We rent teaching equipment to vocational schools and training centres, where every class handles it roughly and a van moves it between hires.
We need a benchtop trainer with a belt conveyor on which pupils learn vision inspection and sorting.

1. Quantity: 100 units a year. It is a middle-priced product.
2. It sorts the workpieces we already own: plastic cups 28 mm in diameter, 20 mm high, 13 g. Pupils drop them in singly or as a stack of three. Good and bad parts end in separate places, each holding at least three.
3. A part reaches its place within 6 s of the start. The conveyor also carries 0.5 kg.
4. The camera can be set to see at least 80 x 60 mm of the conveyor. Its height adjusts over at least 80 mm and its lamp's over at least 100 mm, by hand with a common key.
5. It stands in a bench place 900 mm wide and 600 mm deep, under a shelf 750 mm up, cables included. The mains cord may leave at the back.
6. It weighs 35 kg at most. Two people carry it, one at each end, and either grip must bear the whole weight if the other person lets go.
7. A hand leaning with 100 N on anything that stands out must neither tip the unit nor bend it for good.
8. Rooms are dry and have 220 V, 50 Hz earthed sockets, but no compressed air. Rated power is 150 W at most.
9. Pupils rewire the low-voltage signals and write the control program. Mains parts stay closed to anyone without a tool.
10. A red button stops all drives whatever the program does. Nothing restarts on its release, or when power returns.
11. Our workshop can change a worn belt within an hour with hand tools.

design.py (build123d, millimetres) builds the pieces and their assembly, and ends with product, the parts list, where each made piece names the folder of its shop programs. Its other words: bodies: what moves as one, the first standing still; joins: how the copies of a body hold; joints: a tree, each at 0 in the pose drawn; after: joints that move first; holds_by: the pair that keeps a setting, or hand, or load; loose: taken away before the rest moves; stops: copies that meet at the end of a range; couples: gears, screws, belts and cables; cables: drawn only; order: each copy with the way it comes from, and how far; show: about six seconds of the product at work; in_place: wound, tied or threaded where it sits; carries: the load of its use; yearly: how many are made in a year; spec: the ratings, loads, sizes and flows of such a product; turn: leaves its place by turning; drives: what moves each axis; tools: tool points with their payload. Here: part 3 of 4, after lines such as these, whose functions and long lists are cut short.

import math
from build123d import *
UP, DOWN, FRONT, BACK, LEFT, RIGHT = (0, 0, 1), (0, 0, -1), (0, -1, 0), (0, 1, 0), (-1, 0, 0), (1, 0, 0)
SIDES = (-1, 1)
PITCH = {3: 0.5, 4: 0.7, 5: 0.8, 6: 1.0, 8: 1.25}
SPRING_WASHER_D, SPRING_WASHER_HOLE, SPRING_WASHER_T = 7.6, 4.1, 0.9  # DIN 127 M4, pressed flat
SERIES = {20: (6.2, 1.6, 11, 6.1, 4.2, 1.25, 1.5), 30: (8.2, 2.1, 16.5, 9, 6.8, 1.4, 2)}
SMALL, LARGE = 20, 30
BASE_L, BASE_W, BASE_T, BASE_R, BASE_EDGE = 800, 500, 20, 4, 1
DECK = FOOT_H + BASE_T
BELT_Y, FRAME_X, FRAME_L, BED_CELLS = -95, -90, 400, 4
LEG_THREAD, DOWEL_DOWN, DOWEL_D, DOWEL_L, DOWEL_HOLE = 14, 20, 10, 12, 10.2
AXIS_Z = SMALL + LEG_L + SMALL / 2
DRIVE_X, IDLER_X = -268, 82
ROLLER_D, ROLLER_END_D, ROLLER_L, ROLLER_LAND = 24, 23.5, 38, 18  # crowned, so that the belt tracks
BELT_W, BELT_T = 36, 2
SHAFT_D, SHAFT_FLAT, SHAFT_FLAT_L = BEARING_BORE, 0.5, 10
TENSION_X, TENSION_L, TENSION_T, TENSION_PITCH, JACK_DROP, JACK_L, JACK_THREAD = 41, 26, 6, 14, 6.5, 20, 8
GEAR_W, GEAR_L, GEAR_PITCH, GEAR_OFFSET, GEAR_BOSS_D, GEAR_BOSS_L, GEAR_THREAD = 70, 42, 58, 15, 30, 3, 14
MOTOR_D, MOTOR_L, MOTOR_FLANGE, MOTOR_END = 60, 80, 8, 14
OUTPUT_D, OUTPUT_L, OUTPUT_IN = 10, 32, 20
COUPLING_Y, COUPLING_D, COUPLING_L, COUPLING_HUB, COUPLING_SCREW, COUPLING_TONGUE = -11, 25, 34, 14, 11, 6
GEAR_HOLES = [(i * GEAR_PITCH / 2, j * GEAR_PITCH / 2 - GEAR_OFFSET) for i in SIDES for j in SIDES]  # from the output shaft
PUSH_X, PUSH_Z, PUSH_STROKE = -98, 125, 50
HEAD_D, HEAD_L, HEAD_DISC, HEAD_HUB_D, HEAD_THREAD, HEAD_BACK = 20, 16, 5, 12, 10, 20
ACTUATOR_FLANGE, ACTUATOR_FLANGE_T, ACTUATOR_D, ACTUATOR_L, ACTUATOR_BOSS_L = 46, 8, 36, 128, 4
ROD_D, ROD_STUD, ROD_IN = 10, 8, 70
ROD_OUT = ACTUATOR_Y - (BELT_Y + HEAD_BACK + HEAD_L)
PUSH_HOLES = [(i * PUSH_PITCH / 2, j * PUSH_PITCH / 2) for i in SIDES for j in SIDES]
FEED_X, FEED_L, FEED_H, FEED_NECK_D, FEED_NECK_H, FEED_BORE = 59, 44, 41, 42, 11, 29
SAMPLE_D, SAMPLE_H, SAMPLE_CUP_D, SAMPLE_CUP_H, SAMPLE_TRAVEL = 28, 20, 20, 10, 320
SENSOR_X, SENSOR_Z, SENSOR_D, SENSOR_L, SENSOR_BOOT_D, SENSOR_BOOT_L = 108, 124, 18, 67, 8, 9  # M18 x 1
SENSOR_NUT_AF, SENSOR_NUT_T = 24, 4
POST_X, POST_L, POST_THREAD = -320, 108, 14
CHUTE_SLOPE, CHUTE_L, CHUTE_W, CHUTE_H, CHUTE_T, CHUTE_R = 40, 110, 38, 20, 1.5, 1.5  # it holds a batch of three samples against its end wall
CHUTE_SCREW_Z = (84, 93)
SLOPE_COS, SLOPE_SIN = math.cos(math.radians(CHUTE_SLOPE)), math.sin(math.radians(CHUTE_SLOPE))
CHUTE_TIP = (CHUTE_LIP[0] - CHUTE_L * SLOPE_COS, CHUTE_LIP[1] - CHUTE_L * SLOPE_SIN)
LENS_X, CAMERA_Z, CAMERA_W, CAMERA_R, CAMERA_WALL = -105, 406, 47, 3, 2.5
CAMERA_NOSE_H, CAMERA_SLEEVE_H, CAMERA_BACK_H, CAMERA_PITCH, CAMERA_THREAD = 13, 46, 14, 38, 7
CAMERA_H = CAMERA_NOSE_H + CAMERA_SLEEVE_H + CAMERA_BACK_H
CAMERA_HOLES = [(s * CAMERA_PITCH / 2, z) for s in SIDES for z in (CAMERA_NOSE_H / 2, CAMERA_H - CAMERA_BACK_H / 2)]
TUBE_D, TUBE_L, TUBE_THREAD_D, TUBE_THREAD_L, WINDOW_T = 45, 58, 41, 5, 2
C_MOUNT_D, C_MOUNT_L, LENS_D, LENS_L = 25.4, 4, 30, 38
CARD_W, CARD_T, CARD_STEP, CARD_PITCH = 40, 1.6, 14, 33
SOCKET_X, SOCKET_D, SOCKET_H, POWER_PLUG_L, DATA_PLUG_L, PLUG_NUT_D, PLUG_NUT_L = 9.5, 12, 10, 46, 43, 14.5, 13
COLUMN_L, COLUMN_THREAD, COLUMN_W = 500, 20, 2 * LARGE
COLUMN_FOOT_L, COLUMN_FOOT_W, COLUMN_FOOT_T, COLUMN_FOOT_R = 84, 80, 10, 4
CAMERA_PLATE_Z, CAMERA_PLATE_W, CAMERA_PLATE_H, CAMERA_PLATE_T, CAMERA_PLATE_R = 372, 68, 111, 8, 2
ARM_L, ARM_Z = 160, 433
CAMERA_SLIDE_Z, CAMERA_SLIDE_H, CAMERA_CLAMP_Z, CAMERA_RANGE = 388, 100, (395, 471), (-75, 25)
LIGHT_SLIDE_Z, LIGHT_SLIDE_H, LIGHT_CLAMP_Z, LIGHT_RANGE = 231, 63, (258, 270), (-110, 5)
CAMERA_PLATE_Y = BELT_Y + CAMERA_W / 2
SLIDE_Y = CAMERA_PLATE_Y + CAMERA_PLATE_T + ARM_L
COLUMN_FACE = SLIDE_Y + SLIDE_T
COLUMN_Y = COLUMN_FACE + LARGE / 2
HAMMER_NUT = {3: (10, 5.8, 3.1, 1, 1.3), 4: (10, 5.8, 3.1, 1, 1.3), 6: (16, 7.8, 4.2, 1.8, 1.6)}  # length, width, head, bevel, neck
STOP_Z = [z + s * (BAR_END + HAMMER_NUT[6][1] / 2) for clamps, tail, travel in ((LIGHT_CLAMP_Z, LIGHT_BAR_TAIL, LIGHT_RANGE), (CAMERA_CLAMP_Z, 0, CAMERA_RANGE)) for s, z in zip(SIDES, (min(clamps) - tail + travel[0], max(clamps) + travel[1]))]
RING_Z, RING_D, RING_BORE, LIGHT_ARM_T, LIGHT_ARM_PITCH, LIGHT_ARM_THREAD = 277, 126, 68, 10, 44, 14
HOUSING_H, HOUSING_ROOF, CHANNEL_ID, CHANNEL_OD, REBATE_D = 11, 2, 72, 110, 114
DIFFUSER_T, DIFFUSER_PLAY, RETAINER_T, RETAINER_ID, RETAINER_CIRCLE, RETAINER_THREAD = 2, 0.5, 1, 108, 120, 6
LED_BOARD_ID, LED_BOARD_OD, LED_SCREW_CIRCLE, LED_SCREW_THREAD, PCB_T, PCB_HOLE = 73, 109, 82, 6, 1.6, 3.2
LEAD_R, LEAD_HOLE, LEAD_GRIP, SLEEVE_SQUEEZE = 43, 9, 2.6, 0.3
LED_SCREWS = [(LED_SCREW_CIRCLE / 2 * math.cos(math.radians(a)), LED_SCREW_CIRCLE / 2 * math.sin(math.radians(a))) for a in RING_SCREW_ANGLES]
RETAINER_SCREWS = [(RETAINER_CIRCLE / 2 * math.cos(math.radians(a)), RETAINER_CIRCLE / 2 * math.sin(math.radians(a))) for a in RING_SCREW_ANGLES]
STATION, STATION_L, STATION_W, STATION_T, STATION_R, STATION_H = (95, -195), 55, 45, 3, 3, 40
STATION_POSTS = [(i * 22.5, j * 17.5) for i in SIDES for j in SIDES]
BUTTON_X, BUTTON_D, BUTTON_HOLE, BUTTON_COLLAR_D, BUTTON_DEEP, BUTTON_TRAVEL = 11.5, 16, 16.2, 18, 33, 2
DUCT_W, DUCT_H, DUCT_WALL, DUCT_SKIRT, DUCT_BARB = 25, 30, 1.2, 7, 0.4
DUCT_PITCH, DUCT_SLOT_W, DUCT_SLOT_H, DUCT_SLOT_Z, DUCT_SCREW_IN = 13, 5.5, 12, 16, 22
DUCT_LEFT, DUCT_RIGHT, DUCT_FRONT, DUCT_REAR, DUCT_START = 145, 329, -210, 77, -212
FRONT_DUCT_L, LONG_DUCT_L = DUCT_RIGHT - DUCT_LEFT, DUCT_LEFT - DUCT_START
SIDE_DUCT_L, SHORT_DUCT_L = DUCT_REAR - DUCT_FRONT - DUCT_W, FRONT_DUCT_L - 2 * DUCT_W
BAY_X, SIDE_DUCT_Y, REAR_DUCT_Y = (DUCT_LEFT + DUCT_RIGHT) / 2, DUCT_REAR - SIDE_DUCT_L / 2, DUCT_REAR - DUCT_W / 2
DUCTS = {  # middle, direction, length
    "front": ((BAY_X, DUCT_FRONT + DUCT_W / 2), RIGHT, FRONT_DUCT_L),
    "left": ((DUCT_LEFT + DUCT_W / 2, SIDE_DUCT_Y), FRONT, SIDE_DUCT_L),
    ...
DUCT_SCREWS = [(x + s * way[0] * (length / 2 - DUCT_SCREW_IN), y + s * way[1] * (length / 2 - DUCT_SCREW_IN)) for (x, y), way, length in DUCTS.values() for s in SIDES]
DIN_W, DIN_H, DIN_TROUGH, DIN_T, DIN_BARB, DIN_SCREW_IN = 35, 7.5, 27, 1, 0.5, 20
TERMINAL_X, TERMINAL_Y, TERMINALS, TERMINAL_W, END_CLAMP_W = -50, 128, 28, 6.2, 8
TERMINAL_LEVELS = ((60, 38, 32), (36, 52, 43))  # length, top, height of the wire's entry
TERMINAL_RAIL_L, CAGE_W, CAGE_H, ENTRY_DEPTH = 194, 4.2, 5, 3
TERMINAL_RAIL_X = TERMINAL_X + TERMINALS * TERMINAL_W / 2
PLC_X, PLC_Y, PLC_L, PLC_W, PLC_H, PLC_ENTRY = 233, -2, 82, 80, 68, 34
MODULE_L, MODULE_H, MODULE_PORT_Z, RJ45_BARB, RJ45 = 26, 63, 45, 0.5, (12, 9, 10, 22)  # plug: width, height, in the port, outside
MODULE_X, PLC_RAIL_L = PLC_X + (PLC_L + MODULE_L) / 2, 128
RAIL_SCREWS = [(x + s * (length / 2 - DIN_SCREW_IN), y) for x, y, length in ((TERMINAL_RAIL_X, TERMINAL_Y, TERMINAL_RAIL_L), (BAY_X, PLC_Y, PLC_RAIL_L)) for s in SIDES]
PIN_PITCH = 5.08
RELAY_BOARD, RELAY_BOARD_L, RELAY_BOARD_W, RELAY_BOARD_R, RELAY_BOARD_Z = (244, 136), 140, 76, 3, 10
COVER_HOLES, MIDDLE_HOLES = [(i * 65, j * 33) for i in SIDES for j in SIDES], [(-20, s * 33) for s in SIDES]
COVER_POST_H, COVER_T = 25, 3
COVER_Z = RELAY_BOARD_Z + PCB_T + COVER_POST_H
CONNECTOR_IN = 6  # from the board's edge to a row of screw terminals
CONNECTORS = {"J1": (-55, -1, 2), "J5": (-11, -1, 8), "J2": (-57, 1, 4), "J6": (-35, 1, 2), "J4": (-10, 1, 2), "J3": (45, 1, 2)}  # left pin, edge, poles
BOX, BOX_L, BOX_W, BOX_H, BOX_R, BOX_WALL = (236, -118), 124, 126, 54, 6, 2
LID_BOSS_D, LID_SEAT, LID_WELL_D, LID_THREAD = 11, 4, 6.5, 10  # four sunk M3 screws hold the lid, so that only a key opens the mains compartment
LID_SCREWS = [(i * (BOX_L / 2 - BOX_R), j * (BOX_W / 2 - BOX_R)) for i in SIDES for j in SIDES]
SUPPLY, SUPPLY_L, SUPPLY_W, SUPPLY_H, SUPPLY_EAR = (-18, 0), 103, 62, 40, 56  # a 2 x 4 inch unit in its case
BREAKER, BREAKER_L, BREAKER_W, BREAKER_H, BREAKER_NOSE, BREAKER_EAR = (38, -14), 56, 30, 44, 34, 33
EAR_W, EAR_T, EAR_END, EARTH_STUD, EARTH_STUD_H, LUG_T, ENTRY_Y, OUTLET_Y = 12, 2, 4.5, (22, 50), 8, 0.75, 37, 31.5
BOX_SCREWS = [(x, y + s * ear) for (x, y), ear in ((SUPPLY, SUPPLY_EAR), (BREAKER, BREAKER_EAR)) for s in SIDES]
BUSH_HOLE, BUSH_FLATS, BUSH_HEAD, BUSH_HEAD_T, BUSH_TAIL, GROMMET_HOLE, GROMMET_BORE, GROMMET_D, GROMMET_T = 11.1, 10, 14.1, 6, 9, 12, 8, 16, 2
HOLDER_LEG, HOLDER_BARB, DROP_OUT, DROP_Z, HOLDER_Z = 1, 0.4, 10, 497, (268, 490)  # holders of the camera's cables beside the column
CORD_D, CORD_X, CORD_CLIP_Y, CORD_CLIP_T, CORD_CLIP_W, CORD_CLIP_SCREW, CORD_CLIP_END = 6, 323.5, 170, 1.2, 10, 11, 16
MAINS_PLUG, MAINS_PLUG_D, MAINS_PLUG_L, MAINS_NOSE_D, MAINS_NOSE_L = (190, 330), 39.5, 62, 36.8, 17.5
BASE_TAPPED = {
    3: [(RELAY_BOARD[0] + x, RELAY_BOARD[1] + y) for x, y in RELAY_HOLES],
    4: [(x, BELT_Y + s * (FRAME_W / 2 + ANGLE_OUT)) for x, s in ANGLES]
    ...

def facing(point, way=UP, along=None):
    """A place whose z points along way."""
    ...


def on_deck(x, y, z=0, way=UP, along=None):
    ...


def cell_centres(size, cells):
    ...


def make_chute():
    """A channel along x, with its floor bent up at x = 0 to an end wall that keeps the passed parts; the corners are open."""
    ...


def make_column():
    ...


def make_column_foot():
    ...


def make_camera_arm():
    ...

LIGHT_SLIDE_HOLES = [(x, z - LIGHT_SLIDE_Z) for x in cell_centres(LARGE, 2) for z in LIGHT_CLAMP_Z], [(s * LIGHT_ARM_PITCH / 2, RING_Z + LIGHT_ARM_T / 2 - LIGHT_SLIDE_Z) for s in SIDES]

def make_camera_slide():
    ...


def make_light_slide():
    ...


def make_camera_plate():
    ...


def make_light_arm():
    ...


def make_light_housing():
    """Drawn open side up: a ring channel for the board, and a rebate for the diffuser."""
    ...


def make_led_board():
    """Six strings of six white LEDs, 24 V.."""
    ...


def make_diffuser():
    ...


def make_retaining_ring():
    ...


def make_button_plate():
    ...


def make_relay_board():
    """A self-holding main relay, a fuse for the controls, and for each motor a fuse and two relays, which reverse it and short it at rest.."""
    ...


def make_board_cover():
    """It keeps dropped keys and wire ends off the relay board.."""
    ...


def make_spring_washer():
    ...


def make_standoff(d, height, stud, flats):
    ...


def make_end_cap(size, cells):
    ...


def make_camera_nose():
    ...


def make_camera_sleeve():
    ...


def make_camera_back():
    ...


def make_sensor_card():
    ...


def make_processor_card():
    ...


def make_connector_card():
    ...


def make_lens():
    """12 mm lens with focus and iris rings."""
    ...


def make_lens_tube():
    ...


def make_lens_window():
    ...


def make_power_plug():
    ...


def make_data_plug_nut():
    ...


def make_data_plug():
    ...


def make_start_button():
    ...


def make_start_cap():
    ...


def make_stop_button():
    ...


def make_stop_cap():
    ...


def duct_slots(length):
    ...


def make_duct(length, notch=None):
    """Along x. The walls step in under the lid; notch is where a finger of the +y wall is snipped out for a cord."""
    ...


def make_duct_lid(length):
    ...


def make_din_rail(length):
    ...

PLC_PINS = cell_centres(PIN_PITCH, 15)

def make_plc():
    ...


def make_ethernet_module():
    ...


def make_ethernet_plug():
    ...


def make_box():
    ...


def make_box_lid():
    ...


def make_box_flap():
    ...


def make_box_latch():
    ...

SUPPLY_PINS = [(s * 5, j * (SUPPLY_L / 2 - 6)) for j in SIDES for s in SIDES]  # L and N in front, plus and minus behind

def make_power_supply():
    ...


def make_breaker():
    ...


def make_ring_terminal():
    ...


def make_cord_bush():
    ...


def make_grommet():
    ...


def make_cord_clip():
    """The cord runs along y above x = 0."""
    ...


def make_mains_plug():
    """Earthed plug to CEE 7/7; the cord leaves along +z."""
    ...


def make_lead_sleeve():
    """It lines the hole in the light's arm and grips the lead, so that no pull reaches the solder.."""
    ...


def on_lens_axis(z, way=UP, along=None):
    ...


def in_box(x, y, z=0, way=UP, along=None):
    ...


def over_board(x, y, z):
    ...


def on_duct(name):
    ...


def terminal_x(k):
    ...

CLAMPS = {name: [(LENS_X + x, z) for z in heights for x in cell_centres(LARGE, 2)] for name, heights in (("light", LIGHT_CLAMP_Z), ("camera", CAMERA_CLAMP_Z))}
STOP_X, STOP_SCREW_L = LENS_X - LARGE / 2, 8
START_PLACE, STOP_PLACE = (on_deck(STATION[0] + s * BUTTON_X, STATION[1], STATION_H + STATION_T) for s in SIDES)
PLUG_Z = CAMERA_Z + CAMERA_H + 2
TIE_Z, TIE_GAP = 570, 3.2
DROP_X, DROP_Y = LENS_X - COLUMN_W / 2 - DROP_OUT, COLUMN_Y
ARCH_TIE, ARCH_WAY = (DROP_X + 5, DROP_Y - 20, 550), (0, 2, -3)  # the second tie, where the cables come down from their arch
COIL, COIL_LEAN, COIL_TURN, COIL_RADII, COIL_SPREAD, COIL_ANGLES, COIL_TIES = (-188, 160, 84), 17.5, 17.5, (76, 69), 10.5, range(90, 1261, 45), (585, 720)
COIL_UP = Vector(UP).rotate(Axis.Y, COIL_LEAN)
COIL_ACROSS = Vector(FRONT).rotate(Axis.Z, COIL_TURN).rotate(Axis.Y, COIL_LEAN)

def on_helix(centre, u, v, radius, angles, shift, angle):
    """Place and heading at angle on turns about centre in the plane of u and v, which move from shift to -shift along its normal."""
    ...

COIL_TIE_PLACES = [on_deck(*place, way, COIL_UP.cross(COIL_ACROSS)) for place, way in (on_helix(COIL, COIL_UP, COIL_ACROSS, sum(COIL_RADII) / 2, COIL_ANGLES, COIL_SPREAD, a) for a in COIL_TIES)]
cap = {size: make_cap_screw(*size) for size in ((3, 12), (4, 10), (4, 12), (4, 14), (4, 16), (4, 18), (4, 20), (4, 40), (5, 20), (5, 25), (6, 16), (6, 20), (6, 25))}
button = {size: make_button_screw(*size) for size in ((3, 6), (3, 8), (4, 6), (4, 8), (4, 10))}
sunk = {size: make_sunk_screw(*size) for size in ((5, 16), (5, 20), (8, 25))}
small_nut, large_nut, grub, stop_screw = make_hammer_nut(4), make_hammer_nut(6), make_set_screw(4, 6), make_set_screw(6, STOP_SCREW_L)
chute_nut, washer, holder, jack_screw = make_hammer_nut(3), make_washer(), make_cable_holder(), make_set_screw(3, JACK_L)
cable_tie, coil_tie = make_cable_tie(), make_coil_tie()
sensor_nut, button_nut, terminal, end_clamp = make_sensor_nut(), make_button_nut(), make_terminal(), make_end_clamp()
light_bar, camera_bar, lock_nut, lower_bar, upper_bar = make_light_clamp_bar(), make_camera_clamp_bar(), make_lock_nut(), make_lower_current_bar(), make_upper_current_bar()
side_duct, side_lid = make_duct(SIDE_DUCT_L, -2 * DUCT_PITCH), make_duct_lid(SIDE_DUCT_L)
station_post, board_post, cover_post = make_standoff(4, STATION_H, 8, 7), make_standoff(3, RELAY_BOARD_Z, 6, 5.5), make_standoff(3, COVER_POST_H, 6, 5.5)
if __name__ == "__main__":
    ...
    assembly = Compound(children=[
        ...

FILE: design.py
        on_deck(CHUTE_TIP[0], BELT_Y, CHUTE_TIP[1], (-SLOPE_SIN, 0, SLOPE_COS), (SLOPE_COS, 0, SLOPE_SIN)) * make_chute(),  # Chute-1
        *[on_deck(POST_X, BELT_Y + s * (CHUTE_W / 2 + SERIES[SMALL][1]), z, (0, -s, 0), UP) * chute_nut for s in SIDES for z in CHUTE_SCREW_Z],  # Chute nut
        *[on_deck(POST_X, BELT_Y + s * (CHUTE_W / 2 - CHUTE_T), z, (0, -s, 0)) * button[3, 6] for s in SIDES for z in CHUTE_SCREW_Z],  # Chute screw

        on_deck(LENS_X, COLUMN_Y) * make_column_foot(),  # Column foot-1
        *[on_deck(x, y, COLUMN_FOOT_T) * cap[6, 20] for x, y in BASE_TAPPED[6]],  # Column foot screw
        on_deck(LENS_X, COLUMN_Y, COLUMN_FOOT_T) * make_column(),  # Column-1
        *[on_deck(LENS_X + x, COLUMN_Y, 0, DOWN) * sunk[8, 25] for x in cell_centres(LARGE, 2)],  # Column screw
        on_deck(LENS_X, COLUMN_Y, COLUMN_FOOT_T + COLUMN_L) * make_end_cap(LARGE, 2),  # Column cap-1
        *[on_deck(LENS_X - COLUMN_W / 2, COLUMN_Y, z, LEFT, UP) * holder for z in HOLDER_Z],  # Cable holder
        *[on_deck(STOP_X, COLUMN_FACE + SERIES[LARGE][1], z, FRONT, UP) * large_nut for z in STOP_Z],  # Stop nut
        *[on_deck(STOP_X, COLUMN_FACE + SERIES[LARGE][3] - STOP_SCREW_L, z, FRONT) * stop_screw for z in STOP_Z],  # Stop screw

        on_deck(LENS_X, SLIDE_Y, LIGHT_SLIDE_Z, BACK, LEFT) * make_light_slide(),  # Light slide-1
        *[on_deck(LENS_X + x, COLUMN_FACE + SERIES[LARGE][1], sum(LIGHT_CLAMP_Z) / 2, FRONT, UP) * light_bar for x in cell_centres(LARGE, 2)],  # Light clamp bar
        *[on_deck(x, SLIDE_Y, z, FRONT) * cap[6, 16] for x, z in CLAMPS["light"]],  # Light clamp screw
        on_lens_axis(RING_Z) * make_light_arm(),  # Light arm-1
        *[on_deck(LENS_X + x, COLUMN_FACE, LIGHT_SLIDE_Z + z, BACK) * sunk[5, 20] for x, z in LIGHT_SLIDE_HOLES[1]],  # Light arm screw
        on_deck(LENS_X, BELT_Y + LEAD_R, RING_Z + LIGHT_ARM_T) * make_lead_sleeve(),  # Lead sleeve-1
        on_lens_axis(RING_Z, DOWN, LEFT) * make_light_housing(),  # Light housing-1
        on_lens_axis(RING_Z - HOUSING_ROOF, DOWN, LEFT) * make_led_board(),  # LED board-1
        *[on_deck(LENS_X + x, BELT_Y + y, RING_Z - HOUSING_ROOF - PCB_T, DOWN) * button[3, 8] for x, y in LED_SCREWS],  # LED board screw
        on_lens_axis(RING_Z - HOUSING_H) * make_diffuser(),  # Diffuser-1
        on_lens_axis(RING_Z - HOUSING_H, DOWN, LEFT) * make_retaining_ring(),  # Retaining ring-1
        *[on_deck(LENS_X + x, BELT_Y + y, RING_Z - HOUSING_H - RETAINER_T, DOWN) * button[3, 6] for x, y in RETAINER_SCREWS],  # Retainer screw

        on_deck(LENS_X, SLIDE_Y, CAMERA_SLIDE_Z, BACK, LEFT) * make_camera_slide(),  # Camera slide-1
        *[on_deck(LENS_X + x, COLUMN_FACE + SERIES[LARGE][1], sum(CAMERA_CLAMP_Z) / 2, FRONT, UP) * camera_bar for x in cell_centres(LARGE, 2)],  # Camera clamp bar
        *[on_deck(x, SLIDE_Y, z, FRONT) * cap[6, 16] for x, z in CLAMPS["camera"]],  # Camera clamp screw
        on_deck(LENS_X, SLIDE_Y, ARM_Z, FRONT, UP) * make_camera_arm(),  # Camera arm-1
        *[on_deck(LENS_X, y, ARM_Z + z, way) * sunk[8, 25] for y, way in ((CAMERA_PLATE_Y, FRONT), (COLUMN_FACE, BACK)) for z in cell_centres(LARGE, 2)],  # Camera arm screw
        on_deck(LENS_X, CAMERA_PLATE_Y + CAMERA_PLATE_T, CAMERA_PLATE_Z, FRONT) * make_camera_plate(),  # Camera plate-1
        *[on_deck(LENS_X + x, CAMERA_PLATE_Y + CAMERA_PLATE_T, CAMERA_Z + z, BACK) * cap[3, 12] for x, z in CAMERA_HOLES],  # Camera screw
        on_lens_axis(CAMERA_Z) * make_camera_nose(),  # Camera nose-1
        on_lens_axis(CAMERA_Z) * make_camera_sleeve(),  # Camera sleeve-1
        on_lens_axis(CAMERA_Z) * make_camera_back(),  # Camera back-1
        on_lens_axis(CAMERA_Z + CAMERA_NOSE_H + 2) * make_sensor_card(),  # Camera sensor board-1
        on_lens_axis(CAMERA_Z + CAMERA_NOSE_H + 2 + CARD_STEP) * make_processor_card(),  # Camera processor board-1
        on_lens_axis(CAMERA_Z + CAMERA_NOSE_H + 2 + 2 * CARD_STEP) * make_connector_card(),  # Camera connector board-1
        on_lens_axis(CAMERA_Z - TUBE_THREAD_L) * make_lens(),  # Lens-1
        on_lens_axis(CAMERA_Z) * make_lens_tube(),  # Lens tube-1
        on_lens_axis(CAMERA_Z) * make_lens_window(),  # Lens window-1
        on_deck(LENS_X - SOCKET_X, BELT_Y, PLUG_Z) * make_power_plug(),  # Power plug-1
        on_deck(LENS_X + SOCKET_X, BELT_Y, PLUG_Z) * make_data_plug_nut(),  # Data plug nut-1
        on_deck(LENS_X + SOCKET_X, BELT_Y, PLUG_Z) * make_data_plug(),  # Data plug-1
        *[place * cable_tie for place in (on_lens_axis(TIE_Z), on_deck(*ARCH_TIE, ARCH_WAY))],  # Cable tie
        *[place * coil_tie for place in COIL_TIE_PLACES],  # Coil tie

        *[on_deck(STATION[0] + x, STATION[1] + y) * station_post for x, y in STATION_POSTS],  # Station post
        on_deck(*STATION, STATION_H) * make_button_plate(),  # Button plate-1
        *[on_deck(STATION[0] + x, STATION[1] + y, STATION_H + STATION_T) * button[4, 8] for x, y in STATION_POSTS],  # Station screw
        START_PLACE * make_start_button(),  # Start button-1
        START_PLACE * make_start_cap(),  # Start cap-1
        STOP_PLACE * make_stop_button(),  # Stop button-1
        STOP_PLACE * make_stop_cap(),  # Stop cap-1
        *[place * Pos(0, 0, -STATION_T) * button_nut for place in (START_PLACE, STOP_PLACE)],  # Button nut
        on_duct("front") * make_duct(FRONT_DUCT_L),  # Front duct-1
        on_duct("front") * make_duct_lid(FRONT_DUCT_L),  # Front duct lid-1
        *[on_duct(name) * side_duct for name in ("left", "right")],  # Side duct
        *[on_duct(name) * side_lid for name in ("left", "right")],  # Side duct lid
        on_duct("short") * make_duct(SHORT_DUCT_L),  # Short duct-1
        on_duct("short") * make_duct_lid(SHORT_DUCT_L),  # Short duct lid-1
        on_duct("long") * make_duct(LONG_DUCT_L),  # Long duct-1
        on_duct("long") * make_duct_lid(LONG_DUCT_L),  # Long duct lid-1
        *[on_deck(x, y, DUCT_WALL) * button[4, 8] for x, y in DUCT_SCREWS],  # Duct screw
        on_deck(TERMINAL_RAIL_X, TERMINAL_Y) * make_din_rail(TERMINAL_RAIL_L),  # Terminal rail-1
        on_deck(BAY_X, PLC_Y) * make_din_rail(PLC_RAIL_L),  # PLC rail-1
        *[on_deck(x, y, DIN_T) * button[4, 8] for x, y in RAIL_SCREWS],  # Mounting rail screw
        *[on_deck(terminal_x(k), TERMINAL_Y) * terminal for k in range(TERMINALS)],  # Terminal
        *[on_deck(terminal_x(k), TERMINAL_Y) * lower_bar for k in range(TERMINALS)],  # Lower current bar
        *[on_deck(terminal_x(k), TERMINAL_Y) * upper_bar for k in range(TERMINALS)],  # Upper current bar
        *[on_deck(TERMINAL_RAIL_X + s * (TERMINALS * TERMINAL_W + END_CLAMP_W) / 2, TERMINAL_Y) * end_clamp for s in SIDES],  # End clamp
        on_deck(PLC_X, PLC_Y) * make_plc(),  # PLC-1
        on_deck(MODULE_X, PLC_Y) * make_ethernet_module(),  # Ethernet module-1
        on_deck(MODULE_X, PLC_Y + PLC_W / 2, MODULE_PORT_Z, BACK) * make_ethernet_plug(),  # Ethernet plug-1
        *[on_deck(x, y) * board_post for x, y in BASE_TAPPED[3]],  # Board post
        on_deck(*RELAY_BOARD, RELAY_BOARD_Z) * make_relay_board(),  # Relay board-1
        *[over_board(x, y, RELAY_BOARD_Z + PCB_T) * button[3, 6] for x, y in MIDDLE_HOLES],  # Relay board screw
        *[over_board(x, y, RELAY_BOARD_Z + PCB_T) * cover_post for x, y in COVER_HOLES],  # Cover post
        over_board(0, 0, COVER_Z) * make_board_cover(),  # Board cover-1
        *[over_board(x, y, COVER_Z + COVER_T) * button[3, 8] for x, y in COVER_HOLES],  # Cover screw
        in_box(0, 0) * make_box(),  # Power box-1
        in_box(0, 0) * make_box_lid(),  # Box lid-1
        *[in_box(x, y, BOX_H + LID_SEAT) * cap[3, 12] for x, y in LID_SCREWS],  # Lid screw
        in_box(0, 0) * make_box_flap(),  # Box flap-1
        in_box(0, 0) * make_box_latch(),  # Box latch-1
        in_box(*SUPPLY, BOX_WALL) * make_power_supply(),  # Power supply-1
        in_box(*BREAKER, BOX_WALL) * make_breaker(),  # Leakage breaker-1
        *[in_box(x, y, BOX_WALL + EAR_T) * cap[4, 12] for x, y in BOX_SCREWS],  # Box screw
        in_box(*EARTH_STUD) * make_standoff(4, EARTH_STUD_H, 8, 7),  # Earth stud-1
        in_box(*EARTH_STUD, EARTH_STUD_H) * make_ring_terminal(),  # Earth ring terminal-1
        in_box(*EARTH_STUD, EARTH_STUD_H + LUG_T) * make_spring_washer(),  # Earth washer-1
        in_box(*EARTH_STUD, EARTH_STUD_H + LUG_T + SPRING_WASHER_T) * button[4, 6],  # Earth screw-1
        in_box(BOX_L / 2, ENTRY_Y, DUCT_SLOT_Z, RIGHT) * make_cord_bush(),  # Cord bush-1
        in_box(-BOX_L / 2, OUTLET_Y, DUCT_SLOT_Z, LEFT) * make_grommet(),  # Grommet-1
        on_deck(CORD_X, CORD_CLIP_Y) * make_cord_clip(),  # Cord clip-1
        on_deck(CORD_X + CORD_CLIP_SCREW, CORD_CLIP_Y, 2 * CORD_CLIP_T) * button[4, 10],  # Cord clip screw-1
        facing((*MAINS_PLUG, MAINS_PLUG_D / 2), RIGHT) * make_mains_plug(),  # Mains plug-1
    ])


# ---------------------------------------------------------------- wiring

SIGNAL_D, WIRE_D, CORE_D, CAMERA_CABLE_D, SENSOR_CABLE_D, LIGHT_CABLE_D, BEND = 1.2, 1.8, 2.2, 6, 4, 3, 3.6  # BEND: radius in diameters
BUNDLE, BUNDLE_R = (148, 62), 17


def through(body, point, way):
    return [body, [round(v, 2) for v in Vector(point) + Vector(0, 0, DECK)], [round(v, 4) for v in Vector(way).normalized()]]


def run(d, *corners, body="frame"):
    """The way of a cable of diameter d along straight lines, with each corner rounded."""
    points = [Vector(c) for c in corners]
    way = [through(body, points[0], points[1] - points[0])]
    for before, corner, after in zip(points, points[1:], points[2:]):
        a, b = (corner - before).normalized(), (after - corner).normalized()
        tangent = BEND * d * math.tan(math.radians(a.get_angle(b)) / 2)
        if tangent > 0.5:
            way += [through(body, corner - a * tangent, a), through(body, corner + b * tangent, b)]
    return way + [through(body, points[-1], points[-1] - points[-2])]


def wire(colour, *corners, d=WIRE_D):
    return {"d": d, "finish": f"{colour} plastic", "through": run(d, *corners)}


def helix(centre, u, v, radius, angles, shift):
    return [through("frame", *on_helix(centre, u, v, radius, angles, shift, a)) for a in angles]

def slot_near(name, x):
    """Where a wire that is bound for x passes the wall of a duct that lies along x."""
    (middle, _), _, length = DUCTS[name]
    slot = min((middle + s for s in duct_slots(length)), key=lambda s: abs(s - x))
    return slot + max(-1.2, min(1.2, x - slot))


def to_terminal(k, level, lane, z):
    """Out of the long duct and up into the front of terminal k."""
    length, _, entry = TERMINAL_LEVELS[level]
    x, slot, y = terminal_x(k), slot_near("long", terminal_x(k)), DUCT_REAR + 10 + 4 * level
    return [(slot, lane, z), (slot, y, z), (x, y, entry), (x, TERMINAL_Y - length / 2 + ENTRY_DEPTH, entry)]


def behind_terminal(k, level):
    length, _, entry = TERMINAL_LEVELS[level]
    return terminal_x(k), TERMINAL_Y + length / 2 - ENTRY_DEPTH, entry


def fork(k):
    """Where a cable's sheath ends behind terminal k, and its cores part."""
    return terminal_x(k), TERMINAL_Y + TERMINAL_LEVELS[0][0] / 2 + 16, TERMINAL_LEVELS[1][2]


def core(colour, cable, k, level):
    x, _, z = end = behind_terminal(k, level)
    return wire(colour, fork(cable), (x, TERMINAL_Y + TERMINAL_LEVELS[0][0] / 2 + 4, z), end, d=SIGNAL_D)


def from_plc(pin, lane, z):
    """Out of a terminal of the PLC and down into the short duct."""
    x, y = PLC_X + PLC_PINS[pin], PLC_Y + PLC_W / 2
    slot = slot_near("short", x)
    return [(x, y - ENTRY_DEPTH, PLC_ENTRY), (x, y + 6.5, PLC_ENTRY), (slot, y + 6.5, z), (slot, lane, z)]


def board_pin(name, k):
    x, edge, _ = CONNECTORS[name]
    return RELAY_BOARD[0] + x + k * PIN_PITCH, RELAY_BOARD[1] + edge * (RELAY_BOARD_W / 2 - CONNECTOR_IN + 4.5), DUCT_SLOT_Z


def to_board(name, k, slot, height=DUCT_SLOT_Z):
    x, y, z = board_pin(name, k)
    return [(slot, DUCT_REAR + 5, height), (x, y - 8, z), (x, y, z)]


def boxed(*points):
    return [(BOX[0] + x, BOX[1] + y, z) for x, y, z in points]


def camera_cable(side, plug, radius, lane, *end):
    """Up from its plug, over the arch, down beside the column, three times round the coil of spare length and away along the deck."""
    x, drop = LENS_X + side * TIE_GAP, DROP_X + side * TIE_GAP
    return [
        through("camera", (LENS_X + side * SOCKET_X, BELT_Y, PLUG_Z + plug), UP),
        through("camera", (x, BELT_Y, TIE_Z - 2), UP),
        through("camera", (x, BELT_Y, TIE_Z + 2), UP),
        through("camera", (x - 6, BELT_Y + 70, TIE_Z + 48), (-0.2, 1, 0)),
        through("frame", Vector(ARCH_TIE) + Vector(side * TIE_GAP, 0, 0), ARCH_WAY),
        through("frame", (drop, DROP_Y, DROP_Z), DOWN),
        through("frame", (drop, DROP_Y, 200), DOWN),
        *helix(COIL, COIL_UP, COIL_ACROSS, radius, COIL_ANGLES, COIL_SPREAD),
        *run(CAMERA_CABLE_D, (COIL[0] + 35, lane, CAMERA_CABLE_D / 2 + 0.2), *end),
    ]


LEFT_LANE, NEAR_SLOT, FAR_SLOT = DUCT_LEFT + DUCT_W / 2, *[SIDE_DUCT_Y + s for s in duct_slots(SIDE_DUCT_L)[-2:]]
FRONT_SLOTS = [BAY_X + s for s in duct_slots(FRONT_DUCT_L)[:2]]
LOW, BREAKER_PINS, SUPPLY_TOP = CAMERA_CABLE_D / 2 + 0.2, [BREAKER[0] + s * 7 for s in SIDES], BOX_WALL + SUPPLY_H - 1
SUPPLY_AT = [(SUPPLY[0] + x, SUPPLY[1] + y) for x, y in SUPPLY_PINS]
CORD_END, CORD_Z, MOTOR_Z = (BOX_L / 2 - BUSH_TAIL - 3, ENTRY_Y, DUCT_SLOT_Z), CORD_D / 2 + CORD_CLIP_T, AXIS_Z - GEAR_OFFSET
EARTH_LOOP, EARTH_LOOP_Z = (35, 40), 34  # spare length in the earth core, so that it is the last to pull taut if the cord slips in its bush


def button_wire(colour, side, k, y, z, terminal):
    """From under a button along the deck into the front duct, through the left one and the long one to its terminal."""
    x, slot, lane, y = STATION[0] + side * BUTTON_X, FRONT_SLOTS[side > 0] + 2 * k - 1, NEAR_SLOT + 2 * k - 1, STATION[1] + y
    return wire(colour, (x, y, STATION_H + STATION_T - BUTTON_DEEP), (x, y, 3), (DUCT_LEFT - 18, y, 3), (slot, y, z), (slot, lane, z), *to_terminal(terminal, 0, lane, z))


def field_wire(pin, terminal):
    """From the PLC along the ducts to the upper level of a terminal."""
    lane, z = FAR_SLOT + 1 - pin // 4 * 2, (11.5, 13.5, 18, 20)[pin % 4]
    return wire("black", *from_plc(pin, lane, z), *to_terminal(terminal, 1, lane, z))


def board_wire(colour, pin, k):
    """From the PLC straight across the short duct to pole k of J5."""
    z = DUCT_SLOT_Z + k % 2 * 2
    start = from_plc(pin, REAR_DUCT_Y, z)
    return wire(colour, *start[:3], *to_board("J5", k, start[3][0], z))


FIELD_TERMINALS = (20, 15, 14, 13, 10, 5, 4)  # of the PLC's first pins: sensor, verdict, trigger, part in place, light, pusher out, pusher back
PUSH_LEAD_X, PUSH_LEAD_Y = PUSH_X + ACTUATOR_D / 2 + 16, 40

# Terminals are counted from 0 at the left.
# Mains, 220 V 50 Hz, 1.3 A at most: plug, cord and strain relief to the 30 mA leakage breaker, then to the supply, all under the screwed lid; the earth core has its own stud in the base plate.
# 24 V rail, 6.25 A, from the supply to J1 of the relay board. It gives 2.3 A in running, 5.2 A if both motors start together, and 5.7 A if the belt is reversed at speed. It parts in two:
#   controls, F2 1.6 A slow, 0.7 A: J5 to the PLC and its module (0.23 A); J6 to terminals 22 and 23, and by jumpers on to the camera (0.2 A), the sensor (0.03 A), the ring light (0.12 A) and the pusher's end switches; the relays' coils (0.09 A).
#   drives, 4.5 A at peak, through the 8 A contact of the main relay K5, then through a fuse for each motor:
#     Belt motor, 1 A, 3 A stalled, F1 1 A slow, which a stall opens within 10 s: K1 and K2 (10 A) reverse it, and short it at rest; J3, terminals 0 and 1, its two leads.
#     Pusher's actuator, 0.6 A, 1.5 A stalled, F3 0.63 A slow, which a stall opens within 2 min: K3 and K4 reverse it, and its own end switches stop it; J4, terminals 2 and 3, its two leads.
# Stop circuit, 0.1 A: J2, terminals 27 and 26, the stop button's NC contact; then J2, terminals 25 and 24, the start button, which pulls in K5. K5 holds itself and feeds the coils of K1 to K4.
#   The stop button or a power cut drops all five relays whatever the program does, and they stay off after its release until the start button is pressed.
# PLC outputs, which switch to 0 V: four to J5 (push, pull, forward, reverse), each with a diode across its coil; camera trigger (terminal 14) and light (10).
# PLC inputs, with their common on 0 V: start and drives on (J5), at whose loss it clears its outputs and its cycle; feed sensor (20); the camera's verdict (15) and part in place (13); pusher back (4) and out (5). Ethernet joins camera and module.
# Neither drive has a brake or an encoder. The camera looks at the pusher's station and stops the belt there: at 50 pictures a second within 4 of the 9 that the tray's mouth allows.
#   The belt runs only with the pusher back. A stroke over 1.5 s, a part that doesn't arrive in 3 s, or a third part in tray or chute ends the batch with the motors off.
cables = [
    {"d": CAMERA_CABLE_D, "finish": "black rubber", "through": camera_cable(-1, POWER_PLUG_L, COIL_RADII[0], 222, (terminal_x(14), 222, LOW), (terminal_x(14), 186, TERMINAL_LEVELS[1][2]), fork(14))},
    {"d": CAMERA_CABLE_D, "finish": "#6c7882 plastic", "through": camera_cable(1, DATA_PLUG_L, COIL_RADII[1], 236, (BAY_X - 20, 236, LOW), (MODULE_X, 236, MODULE_PORT_Z), (MODULE_X, PLC_Y + PLC_W / 2 + RJ45[3], MODULE_PORT_Z))},
    {"d": LIGHT_CABLE_D, "finish": "black rubber", "through": run(LIGHT_CABLE_D, (LENS_X, BELT_Y + LEAD_R, RING_Z - HOUSING_ROOF), (LENS_X, BELT_Y + LEAD_R, RING_Z + 22), (LENS_X - 10, 0, RING_Z + 29), (DROP_X, DROP_Y - 8, RING_Z + 31), (DROP_X, DROP_Y - 8, RING_Z - 20), body="light")
        + run(LIGHT_CABLE_D, (DROP_X, DROP_Y - 8, 40), (DROP_X, 160, 13), (DROP_X, 186, 13), (terminal_x(10), 186, 13), (terminal_x(10), 186, TERMINAL_LEVELS[1][2]), fork(10))},
    {"d": SENSOR_CABLE_D, "finish": "dark grey plastic", "through": run(SENSOR_CABLE_D, (SENSOR_X + SENSOR_L + SENSOR_BOOT_L, BELT_Y, SENSOR_Z), (212, BELT_Y, SENSOR_Z - 5), (212, BELT_Y + 34, SENSOR_Z - 7), (192, BELT_Y + 36, SENSOR_Z - 14), (174, BELT_Y + 50, 80), (BUNDLE[0] + BUNDLE_R, 15, 48), (BUNDLE[0] + BUNDLE_R, 45, 47))
        + helix((*BUNDLE, 40.5), Vector(RIGHT), Vector(BACK), BUNDLE_R, range(0, 1081, 60), 6.5)
        + run(SENSOR_CABLE_D, (BUNDLE[0] + BUNDLE_R, 90, 34), (BUNDLE[0] + BUNDLE_R, 190, TERMINAL_LEVELS[1][2]), (terminal_x(20), 190, TERMINAL_LEVELS[1][2]), fork(20))},
    wire("black", (MAINS_PLUG[0] + MAINS_PLUG_L, MAINS_PLUG[1], MAINS_PLUG_D / 2 - DECK), (CORD_X, MAINS_PLUG[1], MAINS_PLUG_D / 2 - DECK), (CORD_X, BASE_W / 2 + 15, CORD_Z), (CORD_X, CORD_CLIP_Y - 30, CORD_Z), (CORD_X, DUCT_REAR + 15, DUCT_SLOT_Z), (CORD_X, BOX[1] + ENTRY_Y, DUCT_SLOT_Z), *boxed(CORD_END), d=CORD_D),
    *[wire(colour, *boxed(CORD_END, (x, ENTRY_Y, DUCT_SLOT_Z), (x, BREAKER[1] + BREAKER_L / 2, DUCT_SLOT_Z)), d=CORE_D) for colour, x in zip(("blue", "brown"), BREAKER_PINS)],
    wire("yellow", *boxed(CORD_END, *[(*EARTH_LOOP, z) for z in (DUCT_SLOT_Z, EARTH_LOOP_Z)], *[(EARTH_STUD[0] + 26, EARTH_STUD[1], z) for z in (EARTH_LOOP_Z, EARTH_STUD_H + 1.65)], (EARTH_STUD[0] + 17, EARTH_STUD[1], EARTH_STUD_H + 1.65)), d=CORE_D),
    *[wire(colour, *boxed((x, BREAKER[1] - BREAKER_L / 2, DUCT_SLOT_Z), (x, 7 - BOX_W / 2, DUCT_SLOT_Z), (x, 7 - BOX_W / 2, z), (*pin, z), (*pin, SUPPLY_TOP)), d=CORE_D) for colour, x, pin, z in zip(("blue", "brown"), BREAKER_PINS, SUPPLY_AT[1::-1], (51, 56))],
    *[wire(colour, *boxed((*pin, SUPPLY_TOP), (*pin, 50 + 3 * k), (10 - BOX_L / 2, OUTLET_Y + 2 * k - 1, 50 + 3 * k), (10 - BOX_L / 2, OUTLET_Y + 2 * k - 1, DUCT_SLOT_Z)), (LEFT_LANE + 2 * k, BOX[1] + OUTLET_Y + 2 * k - 1, DUCT_SLOT_Z), (LEFT_LANE + 2 * k, NEAR_SLOT + 1 - 2 * k, DUCT_SLOT_Z),
           (slot := slot_near("short", board_pin("J1", k)[0]), NEAR_SLOT + 1 - 2 * k, DUCT_SLOT_Z), *to_board("J1", k, slot)) for k, (colour, pin) in enumerate(zip(("red", "black"), SUPPLY_AT[2:]))],
    *[wire("black", (DRIVE_X + MOTOR_D / 2, 130 + 6 * k, MOTOR_Z), (DRIVE_X + 38 + 4 * k, 130 + 6 * k, MOTOR_Z), (DRIVE_X + 38 + 4 * k, 130 + 6 * k, 6), (DRIVE_X + 38 + 4 * k, REAR_DUCT_Y + 2 * k, 6), *to_terminal(k, 0, REAR_DUCT_Y + 2 * k, DUCT_SLOT_Z - 2 * k)) for k in (0, 1)],
    *[wire("black", (PUSH_X - ACTUATOR_D / 2, 30 + 5 * k, PUSH_Z), (slot := slot_near("long", PUSH_X - 41 + 4 * k), 30 + 5 * k, PUSH_Z), (slot, 30 + 5 * k, DUCT_SLOT_Z), (slot, REAR_DUCT_Y - 2 - 2 * k, DUCT_SLOT_Z), *to_terminal(2 + k, 0, REAR_DUCT_Y - 2 - 2 * k, DUCT_SLOT_Z)) for k in (0, 1)],
    {"d": SENSOR_CABLE_D, "finish": "dark grey plastic", "through": run(SENSOR_CABLE_D, (PUSH_X + ACTUATOR_D / 2, PUSH_LEAD_Y, PUSH_Z), (PUSH_LEAD_X, PUSH_LEAD_Y, PUSH_Z), (PUSH_LEAD_X, PUSH_LEAD_Y, DUCT_H + SENSOR_CABLE_D / 2 + 0.2),
                                                                         (PUSH_LEAD_X, DUCT_REAR + 15, DUCT_H + SENSOR_CABLE_D / 2 + 0.2), (PUSH_LEAD_X, 190, TERMINAL_LEVELS[1][2]), (terminal_x(5), 190, TERMINAL_LEVELS[1][2]), fork(5))},
    *[button_wire("black", -1, k, y, 11.5, 24 + k) for k, y in enumerate((4.5, -4.5))],
    *[button_wire("red", 1, k, y, 19, 26 + k) for k, y in enumerate((1.5, -1.5))],
    *[field_wire(pin, terminal) for pin, terminal in enumerate(FIELD_TERMINALS)],
    *[board_wire("black" if k else "red", len(FIELD_TERMINALS) + k, k) for k in range(CONNECTORS["J5"][2])],
    *[wire(colour, start := behind_terminal(n, 0), (start[0], start[1] + 11, start[2]), (start[0], start[1] + 11, DUCT_SLOT_Z), (start[0], 184 + 2 * lane, DUCT_SLOT_Z), (board_pin(name, k)[0], 184 + 2 * lane, DUCT_SLOT_Z), board_pin(name, k))
      for lane, (colour, n, name, k) in enumerate((("red", 27, "J2", 0), ("red", 26, "J2", 1), ("black", 25, "J2", 2), ("black", 24, "J2", 3), ("black", 23, "J6", 0), ("red", 22, "J6", 1), ("black", 3, "J4", 0), ("black", 2, "J4", 1), ("black", 1, "J3", 0), ("black", 0, "J3", 1)))],
    core("red", 5, 6, 0), core("white", 5, 4, 1), core("grey", 5, 5, 1),
    core("red", 10, 9, 0), core("black", 10, 10, 1),
    core("red", 14, 13, 0), core("black", 14, 16, 0), core("#8a5ab0", 14, 13, 1), core("white", 14, 14, 1), core("grey", 14, 15, 1),
    core("red", 20, 19, 0), core("black", 20, 21, 0), core("white", 20, 20, 1),
    *[wire(colour, *to_terminal(a, 0, lane, 15.5)[::-1], *to_terminal(b, 0, lane, 15.5)) for colour, lane, chain in (("red", REAR_DUCT_Y, (22, 19, 13, 9, 6)), ("black", REAR_DUCT_Y - 2, (23, 21, 16))) for a, b in zip(chain, chain[1:])],
]

# ---------------------------------------------------------------- product

PROFILE, BLUE = "aluminium 6063-T6", "#6c9bd0 plastic"


def made(name, material="aluminium 6061-T6", finish="anodised aluminium", **more):
    return {name: {"folder": name.lower().replace(" ", "_"), "material": material, "finish": finish, **more}}


def bought(names, what, material=None, finish=None, grams=None, **more):
    extra = {"material": material, "finish": finish, "grams": grams} if material else {}
    return {name: {"bought": what, **extra, **more} for name in names.split(", ")}


def screws(names, size):
    return {name: {"bought": size, "finish": "zinc steel"} for name in names.split(", ")}


def thread(male, d, start, end, pitch=None):
    return {"male": male, "d": d, "pitch": pitch or PITCH[d], "from": list(start), "to": list(end)}


def standoff_threads(d, height, stud):
    return [thread(True, d, (0, 0, 0), (0, 0, -stud)), thread(False, d, (0, 0, height), (0, 0, height - min(2 * d, height - 1)))]


def each(name, last, first=1):
    return [f"{name}-{k}" for k in range(first, last + 1)]


def put(copies, way=UP, travel=30, **more):
    return {"put": copies.split(", ") if isinstance(copies, str) else copies, "from": list(way), "travel": travel, **more}


def screwed(name, numbers, way):
    return [put([f"{name} {kind}-{k}" for k in numbers], way) for kind in ("washer", "screw")]


def group(name, first, *steps):
    return {"group": name, "steps": [{"put": first.split(", ")}, *steps]}


def point(x, y, z):
    return [x, y, DECK + z]


MOTOR = "DC gear motor 24 V 15 W, 70 mm spur gearbox 50:1, 60 rpm"
ACTUATOR = "inline electric linear actuator 24 V 14 W, 50 N, 60 mm/s, stroke 50, lead screw, with end switches, their two signal outputs and front flange"
CAMERA = "smart camera 24 V 5 W, 1/3 inch colour, 50 pictures a second, C-mount, two M12 sockets"
SENSOR = "diffuse photoelectric sensor M18, 24 V, PNP"
START, STOP = "push button 16 mm, green, momentary, 1 NO, 3 A", "emergency stop button 16 mm, 24 mm head, twist release, 1 NC, 3 A"
TUBE, DATA_PLUG, LID = "lens protection tube 45 x 58 with window", "M12 plug, 8 poles, X-coded, moulded on", "screw-on lid with hinged flap and latch for control box 124 x 126"
FOOT, TERMINAL = "low rubber foot 25 x 7, screw hole M4, 14 kg", "double-level terminal 2.5 mm2, 24 A, with rail clip"
CAMERA_PARTS = "Camera nose-1, Camera sleeve-1, Camera back-1, Camera sensor board-1, Camera processor board-1, Camera connector board-1"
DUCT_PAIRS = [("Front duct-1", "Front duct lid-1"), ("Side duct-1", "Side duct lid-1"), ("Side duct-2", "Side duct lid-2"), ("Short duct-1", "Short duct lid-1"), ("Long duct-1", "Long duct lid-1")]
FEED_TO_PUSHER, PUSHED = FEED_X - PUSH_X, PUSH_STROKE - HEAD_BACK + SAMPLE_D / 2
SWERVE_R = 400
SWERVE = round(math.degrees(math.asin(PUSHED / SWERVE_R)), 2)
ROLL = math.radians(1) * (ROLLER_D + BELT_T) / 2  # the belt moves so far for each degree

product = {
    "name": "Vision inspection and sorting trainer",
    "yearly": 100,
    "pieces": {
        **made("Base plate", finish="#737b80 paint"),
        **made("Handle", "stainless steel 304", "stainless steel"),
        **made("Bed profile", PROFILE), **made("Bed angle", PROFILE), **made("Leg", PROFILE), **made("Rail", PROFILE), **made("Slider bed", PROFILE),
        **made("Bearing plate"), **made("Tension block"), **made("Roller", finish="aluminium"),
        **made("Drive shaft", "hardened shaft steel", "steel"), **made("Idler shaft", "hardened shaft steel", "steel"),
        **made("Motor plate"), **made("Pusher plate"), **made("Pusher head", "stainless steel 303", "stainless steel"),
        **made("Tray", "acetal (POM)", "black plastic"), **made("Feed block", "acetal (POM)", "white plastic"), **made("Feed cheek", "aluminium 5052-H32"),
        **made("Sensor bracket", "stainless steel 304", "stainless steel"), **made("Chute", "stainless steel 304", "stainless steel"),
        **made("Chute post", PROFILE), **made("Post foot"),
        **made("Column", PROFILE), **made("Column foot"), **made("Camera arm", PROFILE), **made("Camera slide"), **made("Camera plate"),
        **made("Camera clamp bar", "mild steel S235", "zinc steel"), **made("Light clamp bar", "mild steel S235", "zinc steel"),
        **made("Light slide"), **made("Light arm"), **made("Light housing", finish="black anodised"),
        **made("LED board", "FR4", "white"), **made("Diffuser", "acrylic", "white plastic"), **made("Retaining ring", "aluminium 5052-H32", "black anodised"),
        **made("Button plate", "aluminium 5052-H32"), **made("Relay board", "FR4", "green"), **made("Board cover", "acrylic", "clear"),

        **screws("Camera screw, Lid screw", "ISO4762 M3x12"), **screws("Jack screw", f"ISO4026 M3x{JACK_L}"), **bought("Jack nut", "ISO4032 M3"),
        **screws("Angle foot screw", "ISO4762 M4x10"), **screws("Post foot screw, Box screw", "ISO4762 M4x12"), **screws("Plate screw, Tension screw, Tray screw", "ISO4762 M4x14"),
        **screws("Bracket screw", "ISO4762 M4x18"), **screws("Actuator screw", "ISO4762 M4x16"), **screws("Slider screw", "ISO4762 M4x20"), **screws("Rail screw", "ISO4762 M4x40"),
        **screws("Motor screw", "ISO4762 M5x20"), **screws("Leg screw, Stand screw", "ISO4762 M5x25"),
        **screws("Light clamp screw, Camera clamp screw", "ISO4762 M6x16"), **screws("Column foot screw", "ISO4762 M6x20"), **screws("Handle screw", "ISO4762 M6x25"),
        **screws("Chute screw, Retainer screw, Relay board screw", "ISO7380 M3x6"), **screws("LED board screw, Cover screw", "ISO7380 M3x8"), **screws("Earth screw", "ISO7380 M4x6"),
        **screws("Angle screw, Station screw, Duct screw, Mounting rail screw", "ISO7380 M4x8"), **screws("Foot screw, Feed screw, Cord clip screw", "ISO7380 M4x10"),
        **screws("Post screw", "ISO10642 M5x16"), **screws("Light arm screw", "ISO10642 M5x20"), **screws("Column screw, Camera arm screw", "ISO10642 M8x25"),
        **bought("Plate washer, Bracket washer, Tension washer, Tray washer", "ISO7089 M4"), **bought("Earth washer", "spring lock washer M4, DIN 127 B, 4.1 x 7.6 x 0.9", "zinc steel", "zinc steel", 0.186),
        **bought("Roller screw, Coupling screw", "ISO4026 M4x6"), **bought("Stop screw", f"ISO4026 M6x{STOP_SCREW_L}"),
        **bought("Angle nut, Plate nut, Tension nut, Tray nut", "hammer nut for profile 20, slot 6, M4, steel", "mild steel", "zinc steel", 1.2, threads=[thread(False, 4, (0, 0, HAMMER_NUT[4][4]), (0, 0, -HAMMER_NUT[4][2]))]),
        **bought("Chute nut", "hammer nut for profile 20, slot 6, M3, steel", "mild steel", "zinc steel", 1.4, threads=[thread(False, 3, (0, 0, HAMMER_NUT[3][4]), (0, 0, -HAMMER_NUT[3][2]))]),
        **bought("Stop nut", "hammer nut for profile 30, slot 8, M6, steel", "mild steel", "zinc steel", 3.2, threads=[thread(False, 6, (0, 0, HAMMER_NUT[6][4]), (0, 0, -HAMMER_NUT[6][2]))]),
        **bought("Cross dowel", "cross dowel barrel nut M4, 10 x 12, slotted, steel", "mild steel S235", "zinc steel", 6.6, threads=[thread(False, 4, (-DOWEL_D / 2, 0, -DOWEL_L / 2), (DOWEL_D / 2, 0, -DOWEL_L / 2))]),
        **bought("Station post", "male-female hexagon standoff M4 x 40 + 8, 7 across flats, brass", "brass", "nickel", 14.4, threads=standoff_threads(4, STATION_H, 8)),
        **bought("Earth stud", "male-female hexagon standoff M4 x 8 + 8, 7 across flats, brass", "brass", "brass", 3, threads=standoff_threads(4, EARTH_STUD_H, 8)),
        **bought("Board post", "male-female hexagon standoff M3 x 10 + 6, 5.5 across flats, brass", "brass", "brass", 2.2, threads=standoff_threads(3, RELAY_BOARD_Z, 6)),
        **bought("Cover post", "male-female hexagon standoff M3 x 25 + 6, 5.5 across flats, brass", "brass", "brass", 5.5, threads=standoff_threads(3, COVER_POST_H, 6)),
        **bought("Circlip", "shaft circlip DIN 471 8 x 0.8, groove 7.6 x 0.9", "spring steel", "blackened spring steel", 0.235, flexible=True),
        **bought("Foot", FOOT, "rubber", "black rubber", 3.4), **bought("Foot washer", FOOT, "zinc steel", "zinc steel", 0.6),
        **bought("Rail cap, Post cap", "end cap for profile 20 x 20", "PA6", "black plastic", 1.4), **bought("Bed cap", "end cap for profile 20 x 80", "PA6", "black plastic", 5.5),
        **bought("Column cap", "end cap for profile 30 x 60", "PA6", "light grey plastic", 6.5),

        **bought("Sample", "training workpiece, cup 28 x 20", "acetal (POM)", "white plastic", 13, prop=True),
        **bought("Bearing inner ring, Bearing outer ring", "BEARING 688"),
        **bought("Belt", "endless flat conveyor belt 36 x 2 x 772, corded polyurethane", "TPU", "#3d4547 rubber", 68),
        **bought("Coupling", "Oldham coupling 25 x 34, bores 8 and 10, 3 N m, 2 mm of offset, for set screws", "aluminium", "aluminium", 36, threads=[thread(False, 4, (0, COUPLING_D / 2, s * COUPLING_SCREW), (0, d / 2, s * COUPLING_SCREW)) for s, d in ((1, SHAFT_D), (-1, OUTPUT_D))]),
        **bought("Gear motor", MOTOR, "aluminium", "#7c8585 paint", 1250, threads=[thread(False, 5, (x, y, 0), (x, y, -GEAR_THREAD)) for x, y in GEAR_HOLES]),
        **bought("Gear motor shaft", MOTOR, "steel", "steel", 30),
        **bought("Actuator", ACTUATOR, "aluminium", "aluminium", 430, threads=[thread(False, 4, (x, y, 0), (x, y, -ACTUATOR_FLANGE_T)) for x, y in PUSH_HOLES]),
        **bought("Actuator rod", ACTUATOR, "steel", "steel", 57, threads=[thread(True, 6, (0, 0, ROD_OUT), (0, 0, ROD_OUT + ROD_STUD))]),

        **bought("Camera nose", CAMERA, "aluminium", "aluminium", 60, threads=[thread(False, 3, (x, CAMERA_W / 2, z), (x, CAMERA_W / 2 - CAMERA_THREAD, z)) for x, z in CAMERA_HOLES[::2]] + [thread(True, TUBE_THREAD_D, (0, 0, 0), (0, 0, -TUBE_THREAD_L), 1), thread(False, C_MOUNT_D, (0, 0, -TUBE_THREAD_L), (0, 0, 1), 0.794)]),
        **bought("Camera sleeve", CAMERA, "aluminium", "#22282c paint", 55),
        **bought("Camera back", CAMERA, "aluminium", "aluminium", 70, threads=[thread(False, 3, (x, CAMERA_W / 2, z), (x, CAMERA_W / 2 - CAMERA_THREAD, z)) for x, z in CAMERA_HOLES[1::2]] + [thread(True, SOCKET_D, (s * SOCKET_X, 0, CAMERA_H + 2), (s * SOCKET_X, 0, CAMERA_H + SOCKET_H), 1) for s in SIDES]),
        **bought("Camera sensor board, Camera processor board, Camera connector board", CAMERA, "FR4", "green plastic", 9),
        **bought("Lens", "C-mount lens 12 mm f/1.4", "aluminium", "black paint", 60, threads=[thread(True, C_MOUNT_D, (0, 0, 0), (0, 0, C_MOUNT_L), 0.794)]),
        **bought("Lens tube", TUBE, "aluminium", "#1c2022 paint", 42, threads=[thread(False, TUBE_THREAD_D, (0, 0, 0), (0, 0, -TUBE_THREAD_L - 2), 1)]), **bought("Lens window", TUBE, "glass", "clear", 6.5),
        **bought("Power plug", "M12 plug, 12 poles, A-coded, moulded on", "TPE", "black plastic", 18, threads=[thread(False, SOCKET_D, (0, 0, 0), (0, 0, SOCKET_H), 1)]),
        **bought("Data plug nut", DATA_PLUG, "brass", "nickel", 8, threads=[thread(False, SOCKET_D, (0, 0, 0), (0, 0, SOCKET_H), 1)]), **bought("Data plug", DATA_PLUG, "TPE", "black plastic", 8),
        **bought("Cable holder", "cable holder with strap, clips into profile slot 8", "PA6", "white plastic", 0.9), **bought("Lead sleeve", "ribbed rubber sleeve for a 9 mm hole, grips a 3 mm lead", "rubber", "black rubber", 0.8),
        **bought("Cable tie", "cable tie 2.5 x 100, nylon, 80 N", "PA6", "white plastic", 0.2, flexible=True), **bought("Coil tie", "cable tie 2.5 x 100, nylon, 80 N, black", "PA6", "black plastic", 0.25, flexible=True),
        **bought("Sensor", SENSOR, "brass", "nickel", 55, threads=[thread(True, SENSOR_D, (0, 0, 0), (0, 0, SENSOR_L - 14), 1)]), **bought("Sensor boot", SENSOR, "TPE", "black plastic", 1),
        **bought("Sensor nut", "thin nut M18 x 1, 24 across flats", "brass", "nickel", 8, threads=[thread(False, SENSOR_D, (0, 0, 0), (0, 0, SENSOR_NUT_T), 1)]),

        **{k: v for name, what in (("Start button", START), ("Stop button", STOP)) for k, v in bought(name, what, "PA6", "black plastic", 8, threads=[thread(True, BUTTON_D, (0, 0, 0), (0, 0, -BUTTON_DEEP / 2), 1)]).items()},
        **bought("Start cap", START, "PC", "#2fa548 plastic", 1.5), **bought("Stop cap", STOP, "PC", "#c8283c plastic", 4),
        **bought("Button nut", "fixing ring M16 x 1", "PA6", "black plastic", 0.6, threads=[thread(False, BUTTON_D, (0, 0, 0), (0, 0, -4), 1)]),
        **{k: v for name, length in (("Front", FRONT_DUCT_L), ("Side", SIDE_DUCT_L), ("Short", SHORT_DUCT_L), ("Long", LONG_DUCT_L))
           for k, v in {**bought(f"{name} duct", f"slotted wiring duct 25 x 30, {length} long", "PVC", BLUE, round(0.13 * length)), **bought(f"{name} duct lid", f"snap-on lid for wiring duct 25, {length} long", "PVC", BLUE, round(0.06 * length))}.items()},
        **bought("Terminal rail", f"top-hat rail 35 x 7.5, {TERMINAL_RAIL_L} long", "steel", "zinc steel", 70), **bought("PLC rail", f"top-hat rail 35 x 7.5, {PLC_RAIL_L} long", "steel", "zinc steel", 46),
        **bought("Terminal", TERMINAL, "PA6", "#c4c3bb plastic", 8), **bought("Lower current bar, Upper current bar", TERMINAL, "brass", "nickel", 3),
        **bought("End clamp", "end clamp with rail clip", "PA6", "grey plastic", 10),
        **bought("PLC", "compact PLC 24 V 4 W, 8 inputs for PNP sensors, 6 NPN (sinking) transistor outputs of 0.3 A, USB port for programming, with rail clip", "PC-ABS", "#5a5d60 plastic", 270),
        **bought("Ethernet module", "Ethernet module for the PLC, 24 V 1.5 W, with rail clip", "PC-ABS", "#b0b2b2 plastic", 100), **bought("Ethernet plug", "RJ45 plug with boot, moulded on", "PC", "grey plastic", 4),
        **bought("Power box", "control box 124 x 126 x 54, vented, with knock-outs and four M3 brass inserts", "ABS V0", "#d9dce2 plastic", 110, threads=[thread(False, 3, (x, y, BOX_H), (x, y, BOX_H - LID_THREAD)) for x, y in LID_SCREWS]),
        **bought("Box lid", LID, "ABS V0", "#e6e8ee plastic", 66), **bought("Box flap", LID, "ABS V0", "#e6e8ee plastic", 9.5), **bought("Box latch", LID, "ABS V0", "#27a884 plastic", 1.3),
        **bought("Power supply", "enclosed power supply 230 V to 24 V 150 W, 6.25 A, class II, with fuse", "PBT-GF30 V0", "black plastic", 330),
        **bought("Leakage breaker", "earth-leakage circuit breaker switch 230 V, 2 poles, 6 A, 30 mA", "PA6 V0", "light grey plastic", 110),
        **bought("Earth ring terminal", "crimp ring terminal M4, 0.5-1.5 mm2", "copper", "tin", 0.6),
        **bought("Cord bush", "strain relief bushing, hole 11.1 x 10, round cord 6", "PA6", "black plastic", 1.2),
        **bought("Grommet", "rubber grommet for a 12 mm hole, 12 x 8, 2 mm panel", "rubber", "black rubber", 0.9, flexible=True),
        **bought("Cord clip", "nylon P-clip 6 mm, 10 wide, M4, black", "PA6", "black plastic", 0.65, flexible=True),
        **bought("Mains plug", "European mains plug CEE 7/7, 10 A, on 1.5 m of H03VV-F 3 x 0.75 mm2", "PVC", "black plastic", 120),
    },
